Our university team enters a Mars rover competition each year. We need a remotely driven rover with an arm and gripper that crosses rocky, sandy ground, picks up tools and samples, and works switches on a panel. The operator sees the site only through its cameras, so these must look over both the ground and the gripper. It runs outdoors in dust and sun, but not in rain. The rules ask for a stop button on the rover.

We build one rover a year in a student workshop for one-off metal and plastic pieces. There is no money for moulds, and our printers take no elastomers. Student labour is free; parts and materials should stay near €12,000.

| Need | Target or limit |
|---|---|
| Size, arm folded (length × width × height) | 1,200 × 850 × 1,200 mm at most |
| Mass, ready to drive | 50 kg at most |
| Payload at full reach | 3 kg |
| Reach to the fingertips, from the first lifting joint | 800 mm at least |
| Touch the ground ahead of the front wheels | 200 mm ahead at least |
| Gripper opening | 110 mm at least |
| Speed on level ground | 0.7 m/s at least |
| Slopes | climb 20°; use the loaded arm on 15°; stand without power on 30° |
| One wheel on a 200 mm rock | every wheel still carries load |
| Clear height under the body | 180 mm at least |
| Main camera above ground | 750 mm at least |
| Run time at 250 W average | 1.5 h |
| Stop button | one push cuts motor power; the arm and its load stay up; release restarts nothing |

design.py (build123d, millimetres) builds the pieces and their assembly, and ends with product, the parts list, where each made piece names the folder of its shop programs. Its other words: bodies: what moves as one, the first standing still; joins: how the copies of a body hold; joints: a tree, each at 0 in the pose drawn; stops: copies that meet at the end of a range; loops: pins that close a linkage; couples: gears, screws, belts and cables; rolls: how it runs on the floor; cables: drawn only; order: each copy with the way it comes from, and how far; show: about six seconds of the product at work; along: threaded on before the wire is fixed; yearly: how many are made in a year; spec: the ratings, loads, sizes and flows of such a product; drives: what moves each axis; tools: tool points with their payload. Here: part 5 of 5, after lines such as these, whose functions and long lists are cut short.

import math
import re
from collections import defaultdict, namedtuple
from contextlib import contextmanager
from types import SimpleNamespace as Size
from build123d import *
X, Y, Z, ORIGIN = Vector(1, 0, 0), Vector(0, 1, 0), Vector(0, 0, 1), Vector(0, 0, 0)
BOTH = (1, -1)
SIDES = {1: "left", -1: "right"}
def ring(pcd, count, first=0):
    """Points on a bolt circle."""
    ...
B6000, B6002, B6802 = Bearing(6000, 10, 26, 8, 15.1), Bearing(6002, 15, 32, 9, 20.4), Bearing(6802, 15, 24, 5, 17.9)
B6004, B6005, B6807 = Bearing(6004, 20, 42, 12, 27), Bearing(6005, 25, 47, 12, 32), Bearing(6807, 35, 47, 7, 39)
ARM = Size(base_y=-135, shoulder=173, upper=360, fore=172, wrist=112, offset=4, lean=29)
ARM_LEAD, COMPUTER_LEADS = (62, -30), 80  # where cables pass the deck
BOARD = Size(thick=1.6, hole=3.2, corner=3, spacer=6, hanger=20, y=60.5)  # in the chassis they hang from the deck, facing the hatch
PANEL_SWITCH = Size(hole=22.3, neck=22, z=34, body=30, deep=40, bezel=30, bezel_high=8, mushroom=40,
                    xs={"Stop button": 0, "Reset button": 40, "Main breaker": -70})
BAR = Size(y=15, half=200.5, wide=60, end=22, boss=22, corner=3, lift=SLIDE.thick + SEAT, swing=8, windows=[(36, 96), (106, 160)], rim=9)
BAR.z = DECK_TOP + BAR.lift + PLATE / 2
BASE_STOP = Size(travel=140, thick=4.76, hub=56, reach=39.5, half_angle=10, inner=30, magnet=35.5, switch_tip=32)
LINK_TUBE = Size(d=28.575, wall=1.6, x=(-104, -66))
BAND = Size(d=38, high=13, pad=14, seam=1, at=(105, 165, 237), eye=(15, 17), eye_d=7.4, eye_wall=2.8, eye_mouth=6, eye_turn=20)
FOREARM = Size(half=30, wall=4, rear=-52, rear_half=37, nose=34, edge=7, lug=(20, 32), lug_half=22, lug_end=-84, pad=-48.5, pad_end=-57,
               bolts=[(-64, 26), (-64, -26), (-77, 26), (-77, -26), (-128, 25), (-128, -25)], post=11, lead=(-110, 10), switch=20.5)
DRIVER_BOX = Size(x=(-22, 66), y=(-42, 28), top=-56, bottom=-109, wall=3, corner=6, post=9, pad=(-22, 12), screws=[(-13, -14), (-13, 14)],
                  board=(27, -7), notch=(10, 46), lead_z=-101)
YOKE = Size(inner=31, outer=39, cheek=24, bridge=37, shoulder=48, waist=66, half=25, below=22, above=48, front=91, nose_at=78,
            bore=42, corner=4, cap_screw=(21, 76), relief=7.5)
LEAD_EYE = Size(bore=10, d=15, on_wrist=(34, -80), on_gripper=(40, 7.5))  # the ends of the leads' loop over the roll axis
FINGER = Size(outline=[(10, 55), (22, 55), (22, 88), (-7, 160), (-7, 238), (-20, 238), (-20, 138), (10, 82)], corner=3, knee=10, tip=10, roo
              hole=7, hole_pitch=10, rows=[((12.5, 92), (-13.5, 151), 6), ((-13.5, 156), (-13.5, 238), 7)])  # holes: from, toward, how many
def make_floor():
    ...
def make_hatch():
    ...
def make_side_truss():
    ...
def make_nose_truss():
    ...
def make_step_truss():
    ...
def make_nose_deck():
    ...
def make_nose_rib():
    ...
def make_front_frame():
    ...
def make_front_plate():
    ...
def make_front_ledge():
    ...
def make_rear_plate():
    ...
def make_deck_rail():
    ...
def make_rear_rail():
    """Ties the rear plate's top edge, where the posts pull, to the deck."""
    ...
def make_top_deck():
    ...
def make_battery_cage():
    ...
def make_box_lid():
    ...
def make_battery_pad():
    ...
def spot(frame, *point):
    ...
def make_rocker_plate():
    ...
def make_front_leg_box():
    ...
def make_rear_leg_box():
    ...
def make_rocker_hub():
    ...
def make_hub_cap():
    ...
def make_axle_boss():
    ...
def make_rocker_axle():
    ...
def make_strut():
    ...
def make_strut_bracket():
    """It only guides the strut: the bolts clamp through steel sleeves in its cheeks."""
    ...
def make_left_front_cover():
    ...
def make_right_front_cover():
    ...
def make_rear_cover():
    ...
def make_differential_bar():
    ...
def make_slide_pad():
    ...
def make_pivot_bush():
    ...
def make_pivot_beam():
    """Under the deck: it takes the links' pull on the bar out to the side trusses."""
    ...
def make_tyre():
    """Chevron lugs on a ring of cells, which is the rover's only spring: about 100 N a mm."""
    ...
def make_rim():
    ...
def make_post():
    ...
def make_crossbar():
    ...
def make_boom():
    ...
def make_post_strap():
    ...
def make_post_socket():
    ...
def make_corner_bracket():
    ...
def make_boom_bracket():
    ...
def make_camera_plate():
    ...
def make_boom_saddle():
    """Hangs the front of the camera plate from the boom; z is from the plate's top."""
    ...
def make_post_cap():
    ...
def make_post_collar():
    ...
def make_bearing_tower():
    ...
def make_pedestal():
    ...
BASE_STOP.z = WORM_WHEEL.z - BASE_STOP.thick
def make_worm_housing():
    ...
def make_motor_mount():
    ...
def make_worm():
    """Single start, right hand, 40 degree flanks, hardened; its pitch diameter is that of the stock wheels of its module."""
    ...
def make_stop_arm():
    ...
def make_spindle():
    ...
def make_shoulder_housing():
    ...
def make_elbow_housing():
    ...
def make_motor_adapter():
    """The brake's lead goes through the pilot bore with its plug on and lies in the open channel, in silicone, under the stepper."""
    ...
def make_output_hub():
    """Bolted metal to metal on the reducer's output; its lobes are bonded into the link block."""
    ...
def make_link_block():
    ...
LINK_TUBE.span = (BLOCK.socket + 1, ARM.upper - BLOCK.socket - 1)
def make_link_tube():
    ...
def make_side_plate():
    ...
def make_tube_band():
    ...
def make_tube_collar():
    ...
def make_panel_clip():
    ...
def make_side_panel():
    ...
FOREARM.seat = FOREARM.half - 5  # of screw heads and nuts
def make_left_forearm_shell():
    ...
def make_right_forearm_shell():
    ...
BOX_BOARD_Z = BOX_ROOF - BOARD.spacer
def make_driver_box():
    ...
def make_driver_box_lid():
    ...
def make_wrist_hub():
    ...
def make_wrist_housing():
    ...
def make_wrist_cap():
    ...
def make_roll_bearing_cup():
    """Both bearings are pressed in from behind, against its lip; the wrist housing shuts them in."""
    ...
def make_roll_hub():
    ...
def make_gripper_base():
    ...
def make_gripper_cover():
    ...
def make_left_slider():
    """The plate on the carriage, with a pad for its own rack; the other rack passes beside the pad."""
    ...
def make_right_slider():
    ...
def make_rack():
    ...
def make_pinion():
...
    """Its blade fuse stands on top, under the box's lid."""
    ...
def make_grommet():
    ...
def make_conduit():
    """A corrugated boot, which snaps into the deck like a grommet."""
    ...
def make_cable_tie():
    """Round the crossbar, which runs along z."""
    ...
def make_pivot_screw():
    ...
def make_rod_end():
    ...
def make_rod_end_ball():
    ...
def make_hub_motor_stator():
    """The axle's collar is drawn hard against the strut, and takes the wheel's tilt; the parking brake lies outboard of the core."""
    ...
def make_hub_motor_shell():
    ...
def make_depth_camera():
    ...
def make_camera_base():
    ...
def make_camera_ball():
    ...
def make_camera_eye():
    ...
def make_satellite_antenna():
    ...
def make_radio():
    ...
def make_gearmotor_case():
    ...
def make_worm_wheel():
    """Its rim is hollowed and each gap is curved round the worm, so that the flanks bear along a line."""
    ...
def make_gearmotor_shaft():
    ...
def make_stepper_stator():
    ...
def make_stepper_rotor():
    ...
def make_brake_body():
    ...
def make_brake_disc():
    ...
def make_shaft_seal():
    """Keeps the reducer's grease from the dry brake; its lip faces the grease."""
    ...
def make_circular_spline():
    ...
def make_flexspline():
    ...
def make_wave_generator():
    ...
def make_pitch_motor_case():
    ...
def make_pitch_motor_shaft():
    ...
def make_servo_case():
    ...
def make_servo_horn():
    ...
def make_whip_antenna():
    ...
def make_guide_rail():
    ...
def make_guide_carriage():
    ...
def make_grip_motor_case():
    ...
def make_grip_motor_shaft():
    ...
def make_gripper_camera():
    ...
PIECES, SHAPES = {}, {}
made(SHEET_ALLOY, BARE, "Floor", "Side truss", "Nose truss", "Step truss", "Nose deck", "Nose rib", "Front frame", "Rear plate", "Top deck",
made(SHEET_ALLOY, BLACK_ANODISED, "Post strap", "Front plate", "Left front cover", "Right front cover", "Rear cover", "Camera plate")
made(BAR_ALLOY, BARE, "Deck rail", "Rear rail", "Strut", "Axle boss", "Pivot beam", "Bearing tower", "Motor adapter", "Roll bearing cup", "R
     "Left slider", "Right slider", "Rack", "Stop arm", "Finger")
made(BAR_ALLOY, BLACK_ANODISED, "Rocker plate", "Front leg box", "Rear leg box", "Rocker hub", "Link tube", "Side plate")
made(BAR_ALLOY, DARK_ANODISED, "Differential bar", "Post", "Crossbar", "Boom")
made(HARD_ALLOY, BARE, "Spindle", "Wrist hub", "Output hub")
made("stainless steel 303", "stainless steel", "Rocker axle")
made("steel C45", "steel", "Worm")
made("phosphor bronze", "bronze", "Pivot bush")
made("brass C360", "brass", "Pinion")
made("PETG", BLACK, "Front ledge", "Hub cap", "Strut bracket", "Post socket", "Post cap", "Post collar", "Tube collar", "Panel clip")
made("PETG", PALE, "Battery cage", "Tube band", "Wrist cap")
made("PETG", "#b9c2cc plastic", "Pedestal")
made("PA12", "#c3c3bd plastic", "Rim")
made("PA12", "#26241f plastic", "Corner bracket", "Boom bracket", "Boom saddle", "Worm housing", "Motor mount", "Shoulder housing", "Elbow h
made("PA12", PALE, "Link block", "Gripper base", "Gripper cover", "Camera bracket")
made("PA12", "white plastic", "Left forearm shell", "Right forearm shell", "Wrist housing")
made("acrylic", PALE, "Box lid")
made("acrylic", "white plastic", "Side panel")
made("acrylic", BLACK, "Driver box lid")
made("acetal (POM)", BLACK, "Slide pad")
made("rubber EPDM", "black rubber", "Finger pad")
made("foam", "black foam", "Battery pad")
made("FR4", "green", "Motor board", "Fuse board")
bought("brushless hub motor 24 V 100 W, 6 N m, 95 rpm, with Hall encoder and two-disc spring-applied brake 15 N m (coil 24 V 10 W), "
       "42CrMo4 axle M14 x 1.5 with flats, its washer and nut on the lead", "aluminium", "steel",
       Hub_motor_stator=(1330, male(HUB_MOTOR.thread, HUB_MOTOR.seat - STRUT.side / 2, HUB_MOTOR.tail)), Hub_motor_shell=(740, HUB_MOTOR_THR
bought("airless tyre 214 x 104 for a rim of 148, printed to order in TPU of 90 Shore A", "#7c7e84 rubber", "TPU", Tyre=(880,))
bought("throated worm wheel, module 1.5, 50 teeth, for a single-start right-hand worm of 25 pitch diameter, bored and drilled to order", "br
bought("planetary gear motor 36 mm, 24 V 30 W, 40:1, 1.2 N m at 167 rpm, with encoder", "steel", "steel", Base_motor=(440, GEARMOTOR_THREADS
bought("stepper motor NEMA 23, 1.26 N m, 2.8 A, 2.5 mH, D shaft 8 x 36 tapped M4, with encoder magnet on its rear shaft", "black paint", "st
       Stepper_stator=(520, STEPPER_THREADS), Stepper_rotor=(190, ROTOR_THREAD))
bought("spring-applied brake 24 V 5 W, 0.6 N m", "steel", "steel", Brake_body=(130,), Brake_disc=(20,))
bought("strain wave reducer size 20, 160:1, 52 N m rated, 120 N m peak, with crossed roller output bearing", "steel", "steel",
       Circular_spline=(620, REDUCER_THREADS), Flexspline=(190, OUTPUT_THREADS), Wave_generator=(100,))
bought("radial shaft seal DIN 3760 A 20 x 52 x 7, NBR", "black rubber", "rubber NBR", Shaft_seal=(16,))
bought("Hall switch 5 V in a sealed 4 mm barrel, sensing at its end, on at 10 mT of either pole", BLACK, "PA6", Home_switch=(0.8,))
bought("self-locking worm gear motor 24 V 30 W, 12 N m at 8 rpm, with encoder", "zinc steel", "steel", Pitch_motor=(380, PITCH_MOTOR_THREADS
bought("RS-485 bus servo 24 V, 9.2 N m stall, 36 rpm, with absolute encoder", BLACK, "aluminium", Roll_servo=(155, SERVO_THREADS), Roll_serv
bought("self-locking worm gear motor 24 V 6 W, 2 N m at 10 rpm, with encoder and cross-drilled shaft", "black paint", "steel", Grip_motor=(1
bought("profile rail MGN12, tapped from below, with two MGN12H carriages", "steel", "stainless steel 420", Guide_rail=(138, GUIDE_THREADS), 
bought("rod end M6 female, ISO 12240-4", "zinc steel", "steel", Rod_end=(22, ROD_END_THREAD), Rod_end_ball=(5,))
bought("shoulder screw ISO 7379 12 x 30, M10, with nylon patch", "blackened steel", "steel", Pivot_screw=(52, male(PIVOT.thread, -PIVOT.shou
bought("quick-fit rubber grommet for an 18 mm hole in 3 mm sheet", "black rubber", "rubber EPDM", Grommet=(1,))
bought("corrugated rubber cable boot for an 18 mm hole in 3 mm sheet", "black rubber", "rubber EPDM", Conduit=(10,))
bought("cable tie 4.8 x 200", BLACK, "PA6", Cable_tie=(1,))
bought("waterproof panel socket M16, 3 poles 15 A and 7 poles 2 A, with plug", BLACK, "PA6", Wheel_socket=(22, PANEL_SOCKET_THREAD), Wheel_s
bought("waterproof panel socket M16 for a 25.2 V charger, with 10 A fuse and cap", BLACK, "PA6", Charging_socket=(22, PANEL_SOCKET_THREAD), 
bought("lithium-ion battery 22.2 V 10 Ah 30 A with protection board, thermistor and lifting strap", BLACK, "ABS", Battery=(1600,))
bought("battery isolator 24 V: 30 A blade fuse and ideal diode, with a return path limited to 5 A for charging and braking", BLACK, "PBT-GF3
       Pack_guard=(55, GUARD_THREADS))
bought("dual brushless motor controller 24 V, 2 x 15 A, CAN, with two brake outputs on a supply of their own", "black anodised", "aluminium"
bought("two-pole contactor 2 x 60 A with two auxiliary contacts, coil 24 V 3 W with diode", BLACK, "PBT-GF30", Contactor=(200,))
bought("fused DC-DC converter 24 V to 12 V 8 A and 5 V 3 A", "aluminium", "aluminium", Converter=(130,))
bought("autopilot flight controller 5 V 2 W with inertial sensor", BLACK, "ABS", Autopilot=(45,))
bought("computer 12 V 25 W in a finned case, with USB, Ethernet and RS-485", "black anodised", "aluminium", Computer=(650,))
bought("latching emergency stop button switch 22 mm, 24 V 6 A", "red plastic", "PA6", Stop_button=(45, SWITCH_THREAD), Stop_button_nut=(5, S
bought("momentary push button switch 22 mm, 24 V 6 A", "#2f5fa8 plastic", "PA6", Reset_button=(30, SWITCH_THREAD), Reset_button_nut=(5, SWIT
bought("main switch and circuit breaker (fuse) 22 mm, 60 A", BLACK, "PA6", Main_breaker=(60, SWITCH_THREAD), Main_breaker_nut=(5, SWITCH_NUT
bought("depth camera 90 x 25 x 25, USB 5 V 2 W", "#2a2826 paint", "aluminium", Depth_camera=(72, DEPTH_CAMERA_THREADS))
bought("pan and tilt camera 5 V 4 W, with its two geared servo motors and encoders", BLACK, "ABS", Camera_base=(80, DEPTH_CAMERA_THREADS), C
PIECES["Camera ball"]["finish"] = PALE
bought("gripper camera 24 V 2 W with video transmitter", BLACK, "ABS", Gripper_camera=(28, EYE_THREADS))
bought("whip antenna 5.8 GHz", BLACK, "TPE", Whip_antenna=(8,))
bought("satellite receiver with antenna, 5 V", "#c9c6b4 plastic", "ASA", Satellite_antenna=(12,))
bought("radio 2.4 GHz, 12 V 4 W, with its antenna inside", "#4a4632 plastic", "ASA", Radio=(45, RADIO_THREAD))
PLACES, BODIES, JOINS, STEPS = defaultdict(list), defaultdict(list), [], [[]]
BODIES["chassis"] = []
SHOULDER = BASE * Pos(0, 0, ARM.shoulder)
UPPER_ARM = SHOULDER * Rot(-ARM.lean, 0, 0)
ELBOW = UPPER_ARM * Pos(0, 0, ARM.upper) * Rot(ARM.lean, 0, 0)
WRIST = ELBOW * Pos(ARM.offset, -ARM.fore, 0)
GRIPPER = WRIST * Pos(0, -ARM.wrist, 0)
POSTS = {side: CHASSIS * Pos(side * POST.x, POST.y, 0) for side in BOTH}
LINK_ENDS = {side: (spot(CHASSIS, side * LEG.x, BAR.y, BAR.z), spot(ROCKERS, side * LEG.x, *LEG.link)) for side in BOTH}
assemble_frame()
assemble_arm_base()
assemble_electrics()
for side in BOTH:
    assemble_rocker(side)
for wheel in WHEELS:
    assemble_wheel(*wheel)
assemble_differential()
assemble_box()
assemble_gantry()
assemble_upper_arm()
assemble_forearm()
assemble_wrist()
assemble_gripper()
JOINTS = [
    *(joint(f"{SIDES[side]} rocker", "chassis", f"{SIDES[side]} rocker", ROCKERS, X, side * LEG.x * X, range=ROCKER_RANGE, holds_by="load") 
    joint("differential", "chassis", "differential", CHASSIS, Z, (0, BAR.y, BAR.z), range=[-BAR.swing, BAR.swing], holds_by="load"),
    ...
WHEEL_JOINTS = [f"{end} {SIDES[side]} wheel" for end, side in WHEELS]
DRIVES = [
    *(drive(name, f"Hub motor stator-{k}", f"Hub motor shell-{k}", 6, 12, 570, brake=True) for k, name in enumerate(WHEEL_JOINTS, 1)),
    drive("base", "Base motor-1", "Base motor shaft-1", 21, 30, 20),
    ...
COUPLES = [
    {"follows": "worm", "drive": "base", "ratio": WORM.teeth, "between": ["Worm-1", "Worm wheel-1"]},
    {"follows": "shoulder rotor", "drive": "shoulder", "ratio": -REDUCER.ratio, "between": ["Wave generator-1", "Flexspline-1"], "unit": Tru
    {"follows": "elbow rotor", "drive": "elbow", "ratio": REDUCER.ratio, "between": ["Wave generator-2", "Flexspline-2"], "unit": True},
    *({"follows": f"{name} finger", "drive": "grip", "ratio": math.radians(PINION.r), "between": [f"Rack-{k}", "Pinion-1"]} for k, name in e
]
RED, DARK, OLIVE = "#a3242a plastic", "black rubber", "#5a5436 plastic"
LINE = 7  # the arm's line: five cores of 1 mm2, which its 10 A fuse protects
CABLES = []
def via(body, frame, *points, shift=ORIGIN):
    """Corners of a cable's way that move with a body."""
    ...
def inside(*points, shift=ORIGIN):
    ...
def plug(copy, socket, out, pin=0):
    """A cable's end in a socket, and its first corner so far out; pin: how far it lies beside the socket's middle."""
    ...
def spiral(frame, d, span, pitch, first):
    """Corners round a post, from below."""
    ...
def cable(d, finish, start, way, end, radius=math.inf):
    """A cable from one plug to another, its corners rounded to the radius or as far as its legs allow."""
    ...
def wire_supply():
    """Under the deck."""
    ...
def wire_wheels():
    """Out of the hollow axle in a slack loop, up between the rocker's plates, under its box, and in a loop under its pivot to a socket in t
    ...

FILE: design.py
def wire_gantry():
    post, bare = POSTS[1], (160, 400)
    for k, (d, finish, socket, copy, last) in enumerate((
            (4, RED, "depth camera", "Depth camera-1", [(-8, -25, 424), (-8, -22, 500), (-30, -70, 555), (-66, -150, 572)]),
            (5, "#cfcac0 plastic", "pan and tilt", "Camera base-1", [(4, -26, 424), (2, -22, 495), (0, -60, 560)]))):
        start = plug("Computer-1", socket, 90 + 12 * k)
        cable(d, finish, start, via("chassis", post, (-60, -24 + 6 * k, 112 + 14 * k)) + spiral(post, d, (bare[0] - 24 * (1 - k), bare[1] - 24 * (1 - k)), 80, -90)
              + via("chassis", post, *last), plug(copy, "lead", 22))
    cable(2.5, "#6e1c1e plastic", plug("Autopilot-1", "satellite", 12),
          inside((120, 256, 33), (119, 300, 32), (124, 296, 100), (168, 296, 122)) + spiral(post, 2.5, (140, 400), 80, 0)
          + via("chassis", post, (0, 26, 424)) + spiral(post, 2.5, (450, 570), 120, 90) + via("chassis", post, (0, 24, 600), (0, 24, 650)), plug("Satellite antenna-1", "lead", 20))
    cable(2.5, DARK, plug("Converter-1", "radio", 10), inside((-119, 304, 34), (-122, 314, 90)) + spiral(POSTS[-1], 2.5, (130, 490), 206, 0), plug("Radio-1", "supply", 24))
    cable(4.5, "#d8d23c plastic", plug("Radio-1", "Ethernet", 50), inside((-160, 272, 450), (-205, 280, 320), (-72, 284, 188), (-60, 290, 125)), plug("Computer-1", "radio", 80))


def wire_arm():
    """The line runs from the fuse board through the base, shoulder, elbow and wrist boards to the roll servo.
    It snaps sideways into the clips; where it passes the conduit, its contacts are latched into the plug afterwards."""
    base, shoulder, elbow, wrist = (f"Motor board-{k}" for k in range(1, 5))
    cable(LINE, DARK, plug("Fuse board-1", "arm", 40), [], plug(base, "bus in", 40))
    nose = [(-186, -128, 44), (-178, -160, 0), (-172, -152, -22), (-135, -115, -22)]  # down the corner, and in through the nose truss
    for d, finish, start, socket, pin, first in ((3, DARK, plug("Base motor-1", "lead", 26, 2), "motors", 3, [(-232, -100, 58)]),
                                                 (2.5, OLIVE, plug("Base motor-1", "lead", 26, -2), "encoders", 0, [(-232, -100, 58)]),
                                                 (2, DARK, plug("Home switch-1", "lead", 20), "encoders", -3, [(-130, -112, 66)])):
        cable(d, finish, start, inside(*first, *nose, (-70, -56, -30), (10, -4, -30), shift=Z * pin), plug(base, socket, 64 - pin, min(pin, 0)), 12)
    cable(LINE, DARK, plug(base, "bus out", 23), inside(*((*ARM_LEAD, z) for z in (15.5, 56, 116, 160)), (128, -20, 124), (168, -55, 76), (104, -92, 66), (92, -98, 122))
          + via("turret", SHOULDER, (132, 22, -52)), plug(shoulder, "bus in", 40))
    eye = (LINK_TUBE.x[1] + BAND.eye[0], BAND.eye[1])
    cable(LINE, RED, plug(shoulder, "bus out", 30), via("turret", SHOULDER, (114, 10, 72), (45, 10, 62), (4, 0, 84))
          + via("upper arm", UPPER_ARM, (-22, 0, 62), (*eye, 66), (*eye, 266), (*eye, 298))
          + via("forearm", ELBOW, (-26, 30, -84), (-14, 80, -84), (44, 90, -56), (124, 66, -34)), plug(elbow, "bus in", 40))
    for k, (board, body, frame) in enumerate(((shoulder, "turret", SHOULDER), (elbow, "forearm", ELBOW)), 1):
        cable(2.5, RED, plug(board, "motors", 18), via(body, frame, (103, -9, 45)), plug(f"Stepper stator-{k}", "lead", 16))
        cable(2, DARK, plug(board, "brake", 18), via(body, frame, (102, -13, -42), (60, 20, -42), (34, 58, -20)), plug(f"Brake body-{k}", "lead", 38))
        cable(2, DARK, plug(board, "encoders", 18), via(body, frame, (102, -40, 0), (92, -36, 40), (50, 0, 42), (22, 56, 30)), plug(f"Home switch-{k + 1}", "lead", 12))

    def loop(*points, shift=ORIGIN):
        return via("forearm", ELBOW, *points, shift=shift)

    low = DRIVER_BOX.lead_z
    drop = BOX_BOARD_Z - BOARD.thick - low
    cable(LINE, DARK, plug(elbow, "bus out", 40), loop((130, 52, -4), (112, 66, -70), (74, 84, low), (37, 70, low), (37, 36.5, low)), plug(wrist, "bus in", drop))
    slack = [(45, -178, 44), (75, -144, 4), (100, -112, -49), (122, -60, -95), (136, 5, -104), (140, 84, -72), (116, 98, -24), (66, 102, -40), (28, 100, low), (26, 40, low)]

    def roll_loop(place):
        """The five leads over the roll axis are tied only in the two eyes. Between them 250 mm hang free; half a turn either way takes up 200 at most."""
        shift, (x, y), on_wrist = Vector(*ring(5, 5)[place]), LEAD_EYE.on_gripper, LEAD_EYE.on_wrist
        return (via("gripper", GRIPPER, (x, y, 40), (x, y, -4), (54, 10, -70), (66, 28, -100), (58, 44, -70), (on_wrist[0] + 2, ARM.wrist + on_wrist[1], 10), shift=shift)
                + via("wrist", WRIST, (*on_wrist, YOKE.above - 8), (*on_wrist, YOKE.above + 18), shift=shift))

    for k, (d, finish, socket, pin, shift) in enumerate(((2.2, RED, "motors", -2.4, Vector(0, 0, 0)), (2.2, DARK, "motors", 0, Vector(2, -2, -2)), (2.5, OLIVE, "encoders", 2.4, Vector(-3, 2, -3)))):
        cable(d, finish, plug("Grip motor-1", "lead", 18, pin), roll_loop(k) + via("wrist", WRIST, (36, -56, 80), (20, -12, 84), shift=shift) + loop(*slack, shift=shift),
              plug(wrist, socket, drop - shift.Z, 3.7 + pin if socket == "motors" else 3))
        cable(d, finish, plug("Pitch motor-1", "lead", 52, pin), loop((16, -72, low + 12), (18, -52, low + 3), shift=X * pin), plug(wrist, socket, drop - 3, pin - 1.3 if socket == "motors" else -3))
    cable(2, DARK, plug("Home switch-4", "lead", 12), loop((2, -194, -14), (2, -184, -25), (2, -138, -24), (2, -127, -15), (2, -116, -18), (ARM.offset, FOREARM.lead[0] - 3, -28),
                                                           (ARM.offset, FOREARM.lead[0] - 3, -66), (16, -75, low + 9), (18, -52, low)), plug(wrist, "encoders", drop))
    # The roll servo's supply and return, of 1 mm2 each, and the line's pair
    for d, finish, pin, shift in ((2.2, RED, 2.4, Vector(6, -5, 3)), (2.2, DARK, 0, Vector(9, -8, 1)), (2.5, OLIVE, -2.4, Vector(11, -5, -1))):
        cable(d, finish, plug("Roll servo-1", "lead", 38 - pin, pin), via("wrist", WRIST, (26, -62, 88), (26, -18, 76), shift=shift) + loop(*slack[:-1], (27, 40, low), shift=shift),
              plug(wrist, "bus out", drop - shift.Z, 2 * pin))
    cable(3.5, DARK, plug("Gripper camera-1", "supply", 14), via("gripper", GRIPPER, (32, 9, 76)) + roll_loop(3) + via("wrist", WRIST, (30, -66, 100), (24, -27, 106))
          + loop((60, -131, 80), (105, -72, 42), (152, -10, -22), (180, 38, -100), (182, 42, -146), (170, 0, -164), (140, -52, -130), (105, -98, -84), (66, -112, -66), (36, -84, low - 3), (32, -40, low - 3)),
          plug(wrist, "brake", drop + 3))
    cable(1.6, DARK, plug("Gripper camera-1", "antenna", 17), via("gripper", GRIPPER, (36, 11, 80)) + roll_loop(4), plug("Whip antenna-1", "lead", 26))


wire_supply()
wire_wheels()
wire_gantry()
wire_arm()


def copies(piece, shape):
    return [place * shape for place in PLACES[piece]]


if __name__ == "__main__":
    assembly = Compound(children=[
        *copies("Floor", make_floor()),  # Floor
        *copies("Side truss", make_side_truss()),  # Side truss
        *copies("Nose truss", make_nose_truss()),  # Nose truss
        *copies("Step truss", make_step_truss()),  # Step truss
        *copies("Nose deck", make_nose_deck()),  # Nose deck
        *copies("Nose rib", make_nose_rib()),  # Nose rib
        *copies("Front frame", make_front_frame()),  # Front frame
        *copies("Rear plate", make_rear_plate()),  # Rear plate
        *copies("Top deck", make_top_deck()),  # Top deck
        *copies("Hatch", make_hatch()),  # Hatch
        *copies("Post strap", make_post_strap()),  # Post strap
        *copies("Front plate", make_front_plate()),  # Front plate
        *copies("Left front cover", make_left_front_cover()),  # Left front cover
        *copies("Right front cover", make_right_front_cover()),  # Right front cover
        *copies("Rear cover", make_rear_cover()),  # Rear cover
        *copies("Camera plate", make_camera_plate()),  # Camera plate
        *copies("Deck rail", make_deck_rail()),  # Deck rail
        *copies("Rear rail", make_rear_rail()),  # Rear rail
        *copies("Strut", make_strut()),  # Strut
        *copies("Axle boss", make_axle_boss()),  # Axle boss
        *copies("Pivot beam", make_pivot_beam()),  # Pivot beam
        *copies("Bearing tower", make_bearing_tower()),  # Bearing tower
        *copies("Motor adapter", make_motor_adapter()),  # Motor adapter
        *copies("Roll bearing cup", make_roll_bearing_cup()),  # Roll bearing cup
        *copies("Roll hub", make_roll_hub()),  # Roll hub
        *copies("Left slider", make_left_slider()),  # Left slider
        *copies("Right slider", make_right_slider()),  # Right slider
        *copies("Rack", make_rack()),  # Rack
        *copies("Stop arm", make_stop_arm()),  # Stop arm
        *copies("Finger", make_finger()),  # Finger
        *copies("Rocker plate", make_rocker_plate()),  # Rocker plate
        *copies("Front leg box", make_front_leg_box()),  # Front leg box
        *copies("Rear leg box", make_rear_leg_box()),  # Rear leg box
        *copies("Rocker hub", make_rocker_hub()),  # Rocker hub
        *copies("Link tube", make_link_tube()),  # Link tube
        *copies("Side plate", make_side_plate()),  # Side plate
        *copies("Differential bar", make_differential_bar()),  # Differential bar
        *copies("Post", make_post()),  # Post
        *copies("Crossbar", make_crossbar()),  # Crossbar
        *copies("Boom", make_boom()),  # Boom
        *copies("Spindle", make_spindle()),  # Spindle
        *copies("Wrist hub", make_wrist_hub()),  # Wrist hub

        *copies("Output hub", make_output_hub()),  # Output hub
        *copies("Rocker axle", make_rocker_axle()),  # Rocker axle
        *copies("Worm", make_worm()),  # Worm
        *copies("Pivot bush", make_pivot_bush()),  # Pivot bush
        *copies("Pinion", make_pinion()),  # Pinion
        *copies("Front ledge", make_front_ledge()),  # Front ledge
        *copies("Hub cap", make_hub_cap()),  # Hub cap
        *copies("Strut bracket", make_strut_bracket()),  # Strut bracket
        *copies("Post socket", make_post_socket()),  # Post socket
        *copies("Post cap", make_post_cap()),  # Post cap
        *copies("Post collar", make_post_collar()),  # Post collar
        *copies("Tube collar", make_tube_collar()),  # Tube collar
        *copies("Panel clip", make_panel_clip()),  # Panel clip
        *copies("Battery cage", make_battery_cage()),  # Battery cage
        *copies("Tube band", make_tube_band()),  # Tube band
        *copies("Wrist cap", make_wrist_cap()),  # Wrist cap
        *copies("Pedestal", make_pedestal()),  # Pedestal
        *copies("Rim", make_rim()),  # Rim
        *copies("Corner bracket", make_corner_bracket()),  # Corner bracket
        *copies("Boom bracket", make_boom_bracket()),  # Boom bracket
        *copies("Boom saddle", make_boom_saddle()),  # Boom saddle
        *copies("Worm housing", make_worm_housing()),  # Worm housing
        *copies("Motor mount", make_motor_mount()),  # Motor mount
        *copies("Shoulder housing", make_shoulder_housing()),  # Shoulder housing
        *copies("Elbow housing", make_elbow_housing()),  # Elbow housing
        *copies("Driver box", make_driver_box()),  # Driver box
        *copies("Link block", make_link_block()),  # Link block
        *copies("Gripper base", make_gripper_base()),  # Gripper base
        *copies("Gripper cover", make_gripper_cover()),  # Gripper cover
        *copies("Camera bracket", make_camera_bracket()),  # Camera bracket
        *copies("Left forearm shell", make_left_forearm_shell()),  # Left forearm shell
        *copies("Right forearm shell", make_right_forearm_shell()),  # Right forearm shell
        *copies("Wrist housing", make_wrist_housing()),  # Wrist housing
        *copies("Box lid", make_box_lid()),  # Box lid
        *copies("Side panel", make_side_panel()),  # Side panel
        *copies("Driver box lid", make_driver_box_lid()),  # Driver box lid
        *copies("Slide pad", make_slide_pad()),  # Slide pad
        *copies("Finger pad", make_finger_pad()),  # Finger pad
        *copies("Battery pad", make_battery_pad()),  # Battery pad
        *copies("Motor board", make_motor_board()),  # Motor board
        *copies("Fuse board", make_fuse_board()),  # Fuse board
        *copies("Hub motor stator", make_hub_motor_stator()),  # Hub motor stator
        *copies("Hub motor shell", make_hub_motor_shell()),  # Hub motor shell
        *copies("Tyre", make_tyre()),  # Tyre
        *copies("Worm wheel", make_worm_wheel()),  # Worm wheel
        *copies("Base motor", make_gearmotor_case()),  # Base motor
        *copies("Base motor shaft", make_gearmotor_shaft()),  # Base motor shaft
        *copies("Stepper stator", make_stepper_stator()),  # Stepper stator
        *copies("Stepper rotor", make_stepper_rotor()),  # Stepper rotor
        *copies("Brake body", make_brake_body()),  # Brake body
        *copies("Brake disc", make_brake_disc()),  # Brake disc
        *copies("Circular spline", make_circular_spline()),  # Circular spline
        *copies("Flexspline", make_flexspline()),  # Flexspline
        *copies("Wave generator", make_wave_generator()),  # Wave generator
        *copies("Shaft seal", make_shaft_seal()),  # Shaft seal
        *copies("Home switch", make_home_switch()),  # Home switch
        *copies("Pitch motor", make_pitch_motor_case()),  # Pitch motor
        *copies("Pitch motor shaft", make_pitch_motor_shaft()),  # Pitch motor shaft
        *copies("Roll servo", make_servo_case()),  # Roll servo
        *copies("Roll servo horn", make_servo_horn()),  # Roll servo horn
        *copies("Grip motor", make_grip_motor_case()),  # Grip motor
        *copies("Grip motor shaft", make_grip_motor_shaft()),  # Grip motor shaft
        *copies("Guide rail", make_guide_rail()),  # Guide rail
        *copies("Guide carriage", make_guide_carriage()),  # Guide carriage
        *copies("Rod end", make_rod_end()),  # Rod end
        *copies("Rod end ball", make_rod_end_ball()),  # Rod end ball
        *copies("Pivot screw", make_pivot_screw()),  # Pivot screw
        *copies("Grommet", make_grommet()),  # Grommet
        *copies("Conduit", make_conduit()),  # Conduit
        *copies("Cable tie", make_cable_tie()),  # Cable tie
        *copies("Wheel socket", make_panel_socket("Wheel socket")),  # Wheel socket
        *copies("Wheel socket nut", make_socket_nut()),  # Wheel socket nut
        *copies("Charging socket", make_panel_socket("Charging socket")),  # Charging socket
        *copies("Charging socket nut", make_socket_nut()),  # Charging socket nut
        *copies("Battery", make_battery()),  # Battery
        *copies("Pack guard", make_pack_guard()),  # Pack guard
        *copies("Wheel controller", make_unit("Wheel controller")),  # Wheel controller
        *copies("Contactor", make_unit("Contactor")),  # Contactor
        *copies("Converter", make_unit("Converter")),  # Converter
        *copies("Autopilot", make_unit("Autopilot")),  # Autopilot
        *copies("Computer", make_unit("Computer")),  # Computer
        *copies("Stop button", make_panel_switch("Stop button", PANEL_SWITCH.mushroom)),  # Stop button
        *copies("Stop button nut", make_switch_nut()),  # Stop button nut
        *copies("Reset button", make_panel_switch("Reset button", PANEL_SWITCH.neck)),  # Reset button
        *copies("Reset button nut", make_switch_nut()),  # Reset button nut
        *copies("Main breaker", make_panel_switch("Main breaker", PANEL_SWITCH.neck)),  # Main breaker
        *copies("Main breaker nut", make_switch_nut()),  # Main breaker nut
        *copies("Depth camera", make_depth_camera()),  # Depth camera
        *copies("Camera base", make_camera_base()),  # Camera base
        *copies("Camera ball", make_camera_ball()),  # Camera ball
        *copies("Camera eye", make_camera_eye()),  # Camera eye
        *copies("Gripper camera", make_gripper_camera()),  # Gripper camera
        *copies("Whip antenna", make_whip_antenna()),  # Whip antenna
        *copies("Satellite antenna", make_satellite_antenna()),  # Satellite antenna
        *copies("Radio", make_radio()),  # Radio
        *copies("Clinch nut M6", make_standard("CLINCH M6")),  # Clinch nut M6
        *copies("Button screw M5x16", make_standard("ISO7380 M5x16")),  # Button screw M5x16
        *copies("Lock nut M5", make_standard("ISO10511 M5")),  # Lock nut M5
        *copies("Dowel 6x14", make_standard("ISO2338 6x14")),  # Dowel 6x14
        *copies("Bearing 6005 outer ring", make_outer_ring(B6005)),  # Bearing 6005 outer ring
        *copies("Bearing 6005 inner ring", make_inner_ring(B6005)),  # Bearing 6005 inner ring
        *copies("Spindle spacer", make_sleeve(*SHAPES["Spindle spacer"])),  # Spindle spacer
        *copies("Cap screw M6x14, thread lock", make_standard("ISO4762 M6x14")),  # Cap screw M6x14, thread lock
        *copies("Cap screw M3x10, nylon patch", make_standard("ISO4762 M3x10")),  # Cap screw M3x10, nylon patch
        *copies("Button screw M4x16, thread lock", make_standard("ISO7380 M4x16")),  # Button screw M4x16, thread lock
        *copies("Insert M3x5", make_standard("INSERT M3x5")),  # Insert M3x5
        *copies("Bearing 6000 outer ring", make_outer_ring(B6000)),  # Bearing 6000 outer ring
        *copies("Bearing 6000 inner ring", make_inner_ring(B6000)),  # Bearing 6000 inner ring
        *copies("Dowel 8x24", make_standard("ISO2338 8x24")),  # Dowel 8x24
        *copies("Magnet 4x2", make_standard("MAGNET 4x2")),  # Magnet 4x2
        *copies("Cap screw M5x30, thread lock", make_standard("ISO4762 M5x30")),  # Cap screw M5x30, thread lock
        *copies("End washer M10", make_standard("ISO7093 M10")),  # End washer M10
        *copies("Cap screw M10x20, thread lock", make_standard("ISO4762 M10x20")),  # Cap screw M10x20, thread lock
        *copies("Bearing 6002 outer ring", make_outer_ring(B6002)),  # Bearing 6002 outer ring
        *copies("Bearing 6002 inner ring", make_inner_ring(B6002)),  # Bearing 6002 inner ring
        *copies("Cap screw M3x10, thread lock", make_standard("ISO4762 M3x10")),  # Cap screw M3x10, thread lock
        *copies("Cap screw M3x25", make_standard("ISO4762 M3x25")),  # Cap screw M3x25
        *copies("Set screw M4x4, thread lock", make_standard("ISO4026 M4x4")),  # Set screw M4x4, thread lock
        *copies("Cap screw M3x6, nylon patch", make_standard("ISO4762 M3x6")),  # Cap screw M3x6, nylon patch
        *copies("Button screw M5x12, thread lock", make_standard("ISO7380 M5x12")),  # Button screw M5x12, thread lock
        *copies("Board hanger", make_sleeve(*SHAPES["Board hanger"])),  # Board hanger
        *copies("Button screw M3x25, nylon patch", make_standard("ISO7380 M3x25")),  # Button screw M3x25, nylon patch
        *copies("Button screw M4x12, thread lock", make_standard("ISO7380 M4x12")),  # Button screw M4x12, thread lock
        *copies("Button screw M3x6, nylon patch", make_standard("ISO7380 M3x6")),  # Button screw M3x6, nylon patch
        *copies("Button screw M4x12", make_standard("ISO7380 M4x12")),  # Button screw M4x12
        *copies("Lock nut M4", make_standard("ISO10511 M4")),  # Lock nut M4
        *copies("Button screw M3x6, thread lock", make_standard("ISO7380 M3x6")),  # Button screw M3x6, thread lock
        *copies("Bearing 6004 outer ring", make_outer_ring(B6004)),  # Bearing 6004 outer ring
        *copies("Bearing 6004 inner ring", make_inner_ring(B6004)),  # Bearing 6004 inner ring
        *copies("Bearing spacer", make_sleeve(*SHAPES["Bearing spacer"])),  # Bearing spacer
        *copies("Button screw M5x12, nylon patch", make_standard("ISO7380 M5x12")),  # Button screw M5x12, nylon patch
        *copies("Strut sleeve", make_sleeve(*SHAPES["Strut sleeve"])),  # Strut sleeve
        *copies("Leg spacer", make_sleeve(*SHAPES["Leg spacer"])),  # Leg spacer
        *copies("Button screw M6x50", make_standard("ISO7380 M6x50")),  # Button screw M6x50
        *copies("Lock nut M6", make_standard("ISO10511 M6")),  # Lock nut M6
        *copies("Button screw M5x45", make_standard("ISO7380 M5x45")),  # Button screw M5x45
        *copies("End washer M8", make_standard("ISO7093 M8")),  # End washer M8
        *copies("Cap screw M8x20, thread lock", make_standard("ISO4762 M8x20")),  # Cap screw M8x20, thread lock
        *copies("Cap screw M3x12, nylon patch", make_standard("ISO4762 M3x12")),  # Cap screw M3x12, nylon patch
        *copies("Button screw M5x50", make_standard("ISO7380 M5x50")),  # Button screw M5x50
        *copies("Button screw M4x10, thread lock", make_standard("ISO7380 M4x10")),  # Button screw M4x10, thread lock
        *copies("Washer M14", make_standard("ISO7089 M14")),  # Washer M14
        *copies("Lock nut M14x1.5", make_standard("ISO10511 M14x1.5")),  # Lock nut M14x1.5
        *copies("Button screw M4x25, nylon patch", make_standard("ISO7380 M4x25")),  # Button screw M4x25, nylon patch
        *copies("Button screw M3x8, nylon patch", make_standard("ISO7380 M3x8")),  # Button screw M3x8, nylon patch
        *copies("Buffer post", make_sleeve(*SHAPES["Buffer post"])),  # Buffer post
        *copies("Button screw M6x25, thread lock", make_standard("ISO7380 M6x25")),  # Button screw M6x25, thread lock
        *copies("Buffer", make_sleeve(*SHAPES["Buffer"])),  # Buffer
        *copies("Link rod M6x123", make_standard("ROD M6x123")),  # Link rod M6x123
        *copies("Thin nut M6", make_standard("ISO4035 M6")),  # Thin nut M6
        *copies("Bar spacer", make_sleeve(*SHAPES["Bar spacer"])),  # Bar spacer
        *copies("Cap screw M6x25, thread lock", make_standard("ISO4762 M6x25")),  # Cap screw M6x25, thread lock
        *copies("Link spacer", make_sleeve(*SHAPES["Link spacer"])),  # Link spacer
        *copies("Nut M6", make_standard("ISO4032 M6")),  # Nut M6
        *copies("Button screw M6x45, thread lock", make_standard("ISO7380 M6x45")),  # Button screw M6x45, thread lock
        *copies("Button screw M3x8", make_standard("ISO7380 M3x8")),  # Button screw M3x8
        *copies("Cap screw M6x80, nylon patch", make_standard("ISO4762 M6x80")),  # Cap screw M6x80, nylon patch
        *copies("Button screw M5x10, nylon patch", make_standard("ISO7380 M5x10")),  # Button screw M5x10, nylon patch
        *copies("Button screw M5x40", make_standard("ISO7380 M5x40")),  # Button screw M5x40
        *copies("Button screw M3x10", make_standard("ISO7380 M3x10")),  # Button screw M3x10
        *copies("Button screw M5x12", make_standard("ISO7380 M5x12")),  # Button screw M5x12
        *copies("Cap screw M2.5x18, thread lock", make_standard("ISO4762 M2.5x18")),  # Cap screw M2.5x18, thread lock
        *copies("Cap screw M4x12, thread lock", make_standard("ISO4762 M4x12")),  # Cap screw M4x12, thread lock
        *copies("Housing sleeve", make_sleeve(*SHAPES["Housing sleeve"])),  # Housing sleeve
        *copies("Cap screw M5x35, thread lock", make_standard("ISO4762 M5x35")),  # Cap screw M5x35, thread lock
        *copies("Board spacer", make_sleeve(*SHAPES["Board spacer"])),  # Board spacer
        *copies("Button screw M3x12, nylon patch", make_standard("ISO7380 M3x12")),  # Button screw M3x12, nylon patch
        *copies("Insert M4x8", make_standard("INSERT M4x8")),  # Insert M4x8
        *copies("Cap screw M4x10, thread lock", make_standard("ISO4762 M4x10")),  # Cap screw M4x10, thread lock
        *copies("Cap screw M6x16, thread lock", make_standard("ISO4762 M6x16")),  # Cap screw M6x16, thread lock
        *copies("O-ring 76x3", make_standard("ORING 76x3")),  # O-ring 76x3
        *copies("Cap screw M5x20, thread lock", make_standard("ISO4762 M5x20")),  # Cap screw M5x20, thread lock
        *copies("Cap screw M5x65", make_standard("ISO4762 M5x65")),  # Cap screw M5x65
        *copies("Button screw M4x10", make_standard("ISO7380 M4x10")),  # Button screw M4x10
        *copies("Tie post", make_sleeve(*SHAPES["Tie post"])),  # Tie post
        *copies("Cap screw M4x20", make_standard("ISO4762 M4x20")),  # Cap screw M4x20
        *copies("Button screw M3x6", make_standard("ISO7380 M3x6")),  # Button screw M3x6
        *copies("Bearing 6802 outer ring", make_outer_ring(B6802)),  # Bearing 6802 outer ring
        *copies("Bearing 6802 inner ring", make_inner_ring(B6802)),  # Bearing 6802 inner ring
        *copies("Cap screw M4x16, thread lock", make_standard("ISO4762 M4x16")),  # Cap screw M4x16, thread lock
        *copies("Cap screw M4x55", make_standard("ISO4762 M4x55")),  # Cap screw M4x55
        *copies("Cap screw M2.5x10, thread lock", make_standard("ISO4762 M2.5x10")),  # Cap screw M2.5x10, thread lock
        *copies("Bearing 6807 outer ring", make_outer_ring(B6807)),  # Bearing 6807 outer ring
        *copies("Bearing 6807 inner ring", make_inner_ring(B6807)),  # Bearing 6807 inner ring
        *copies("Cap screw M2.5x8", make_standard("ISO4762 M2.5x8")),  # Cap screw M2.5x8
        *copies("Button screw M3x10, thread lock", make_standard("ISO7380 M3x10")),  # Button screw M3x10, thread lock
        *copies("Button screw M4x20, thread lock", make_standard("ISO7380 M4x20")),  # Button screw M4x20, thread lock
        *copies("Dowel 2x14", make_standard("ISO2338 2x14")),  # Dowel 2x14
        *copies("Button screw M3x12", make_standard("ISO7380 M3x12")),  # Button screw M3x12
        *copies("Cap screw M2.5x6, nylon patch", make_standard("ISO4762 M2.5x6")),  # Cap screw M2.5x6, nylon patch
    ])

product = {
    "name": "Student Mars rover with robot arm and gripper",
    "yearly": 1,
    "pieces": PIECES,
    "bodies": dict(BODIES),
    "joins": JOINS,
    "joints": JOINTS,
    "loops": [{"between": [f"{SIDES[side]} link", f"{SIDES[side]} rocker"], "type": "ball", "at": list(ends[1]), "axis": [1, 0, 0]} for side, ends in LINK_ENDS.items()],
    "stops": [{"joint": "differential", "at": side * BAR.swing, "between": ["Differential bar-1", f"Buffer-{k}"]} for k, side in enumerate(BOTH, 1)]
    + [{"joint": "base", "at": side * BASE_STOP.travel, "between": ["Stop arm-1", "Worm housing-1"]} for side in BOTH],
    "couples": COUPLES,
    "drives": DRIVES,
    "rolls": {"along": [0, -1, 0], "wheels": [[name, f"Tyre-{k}"] for k, name in enumerate(WHEEL_JOINTS, 1)]},
    "tools": [{"on": "Gripper base-1", "at": list(spot(GRIPPER, 0, -FINGER.grip_at, 0)), "payload_kg": 3}],
    # Rails
    #   22.2 V, 54 A   two 10 Ah packs, each behind its own 30 A fuse and ideal diode, through the main breaker; feeds the contactor and the converter.
    #                  The charging socket is on the packs' side, on 6 mm2 leads; no more than 5 A flows back into a pack
    #   22.2 V, 50 A   after the contactor's first pole, on 8 mm2 leads: fuse board, with 25 A fuses for 24 A to each wheel controller, on 4 mm2 leads.
    #                  The arm rests while the wheels draw more than 40 A
    #   22.2 V, 10 A   from there through its second pole and a 10 A fuse to the arm's line
    #   12 V, 8 A      converter: computer (2.1 A), radio (0.4 A), the motor boards' logic (0.2 A); the computer's USB feeds both gantry cameras (5 V, 1.2 A)
    #   5 V, 3 A       converter: autopilot (0.4 A) and its satellite receiver
    #   22.2 V, 3 A    converter's fused tap, through the stop button and then the reset button or the contactor's hold-in contact, to its coil and the
    #                  four wheel brakes (1.8 A). Stop opens both poles and closes the wheel brakes; the arm's rail, cut off from the wheels', falls
    #                  and its two brakes close. The second auxiliary contact tells the autopilot, and each motor board reads its own supply: all
    #                  drop their commands. Releasing the stop button starts nothing until reset is pressed
    # Drives and sensors
    #   hub motors, Hall sensors, brakes   one wheel controller a side, 12 A peak a motor, 5 mm lead through the axle to a socket in the floor; CAN from the autopilot
    #   base motor, encoder, home switch   Motor board 1, bridge 1 (2.8 A) and encoder input; the switch marks -90 degrees, between the two hard stops
    #   shoulder, elbow steppers           Motor boards 2 and 3, both bridges (2.8 A); the encoder is on the board, the brake (0.2 A) on its switched output,
    #                                      which a bridge's fault turns off; one home switch each trips just past both ends of the range
    #   pitch and grip motors              Motor board 4, a bridge and an encoder input each; the pitch's home switch trips 10 degrees inside both ends, the grip
    #                                      homes on its end walls by the current; the switched output feeds the gripper camera
    #   roll servo                         last node of the arm's line (7 mm, five cores of 1 mm2: supply, RS-485 from the computer, and 12 V, on which the boards
    #                                      go on counting while the stop is pressed)
    "cables": CABLES,
    "order": STEPS[0],
    "show": [
        {"move": {"roll": 400, "camera pan": -45, "camera tilt": 30}, "seconds": 1.2},
        {"move": {"base": 15, "shoulder": 105, "elbow": -55, "wrist pitch": 25, "wrist roll": 90}, "seconds": 1.6},
        {"move": {"grip": 200}, "seconds": 0.7},
        {"move": {"base": -70, "shoulder": 30, "elbow": -30, "wrist pitch": 20, "wrist roll": 0, "camera pan": -110}, "seconds": 1.5},
        {"move": {"grip": 0}, "seconds": 0.5},
        {"move": {"base": 0, "shoulder": 0, "elbow": 0, "wrist pitch": 0, "camera pan": 0, "camera tilt": 0}, "seconds": 1},
    ],
    "spec": {"grams": 40000,
             "volts": 22.2, "watts": 250, "run_hours": 1.5, "use": "outdoor"},
}
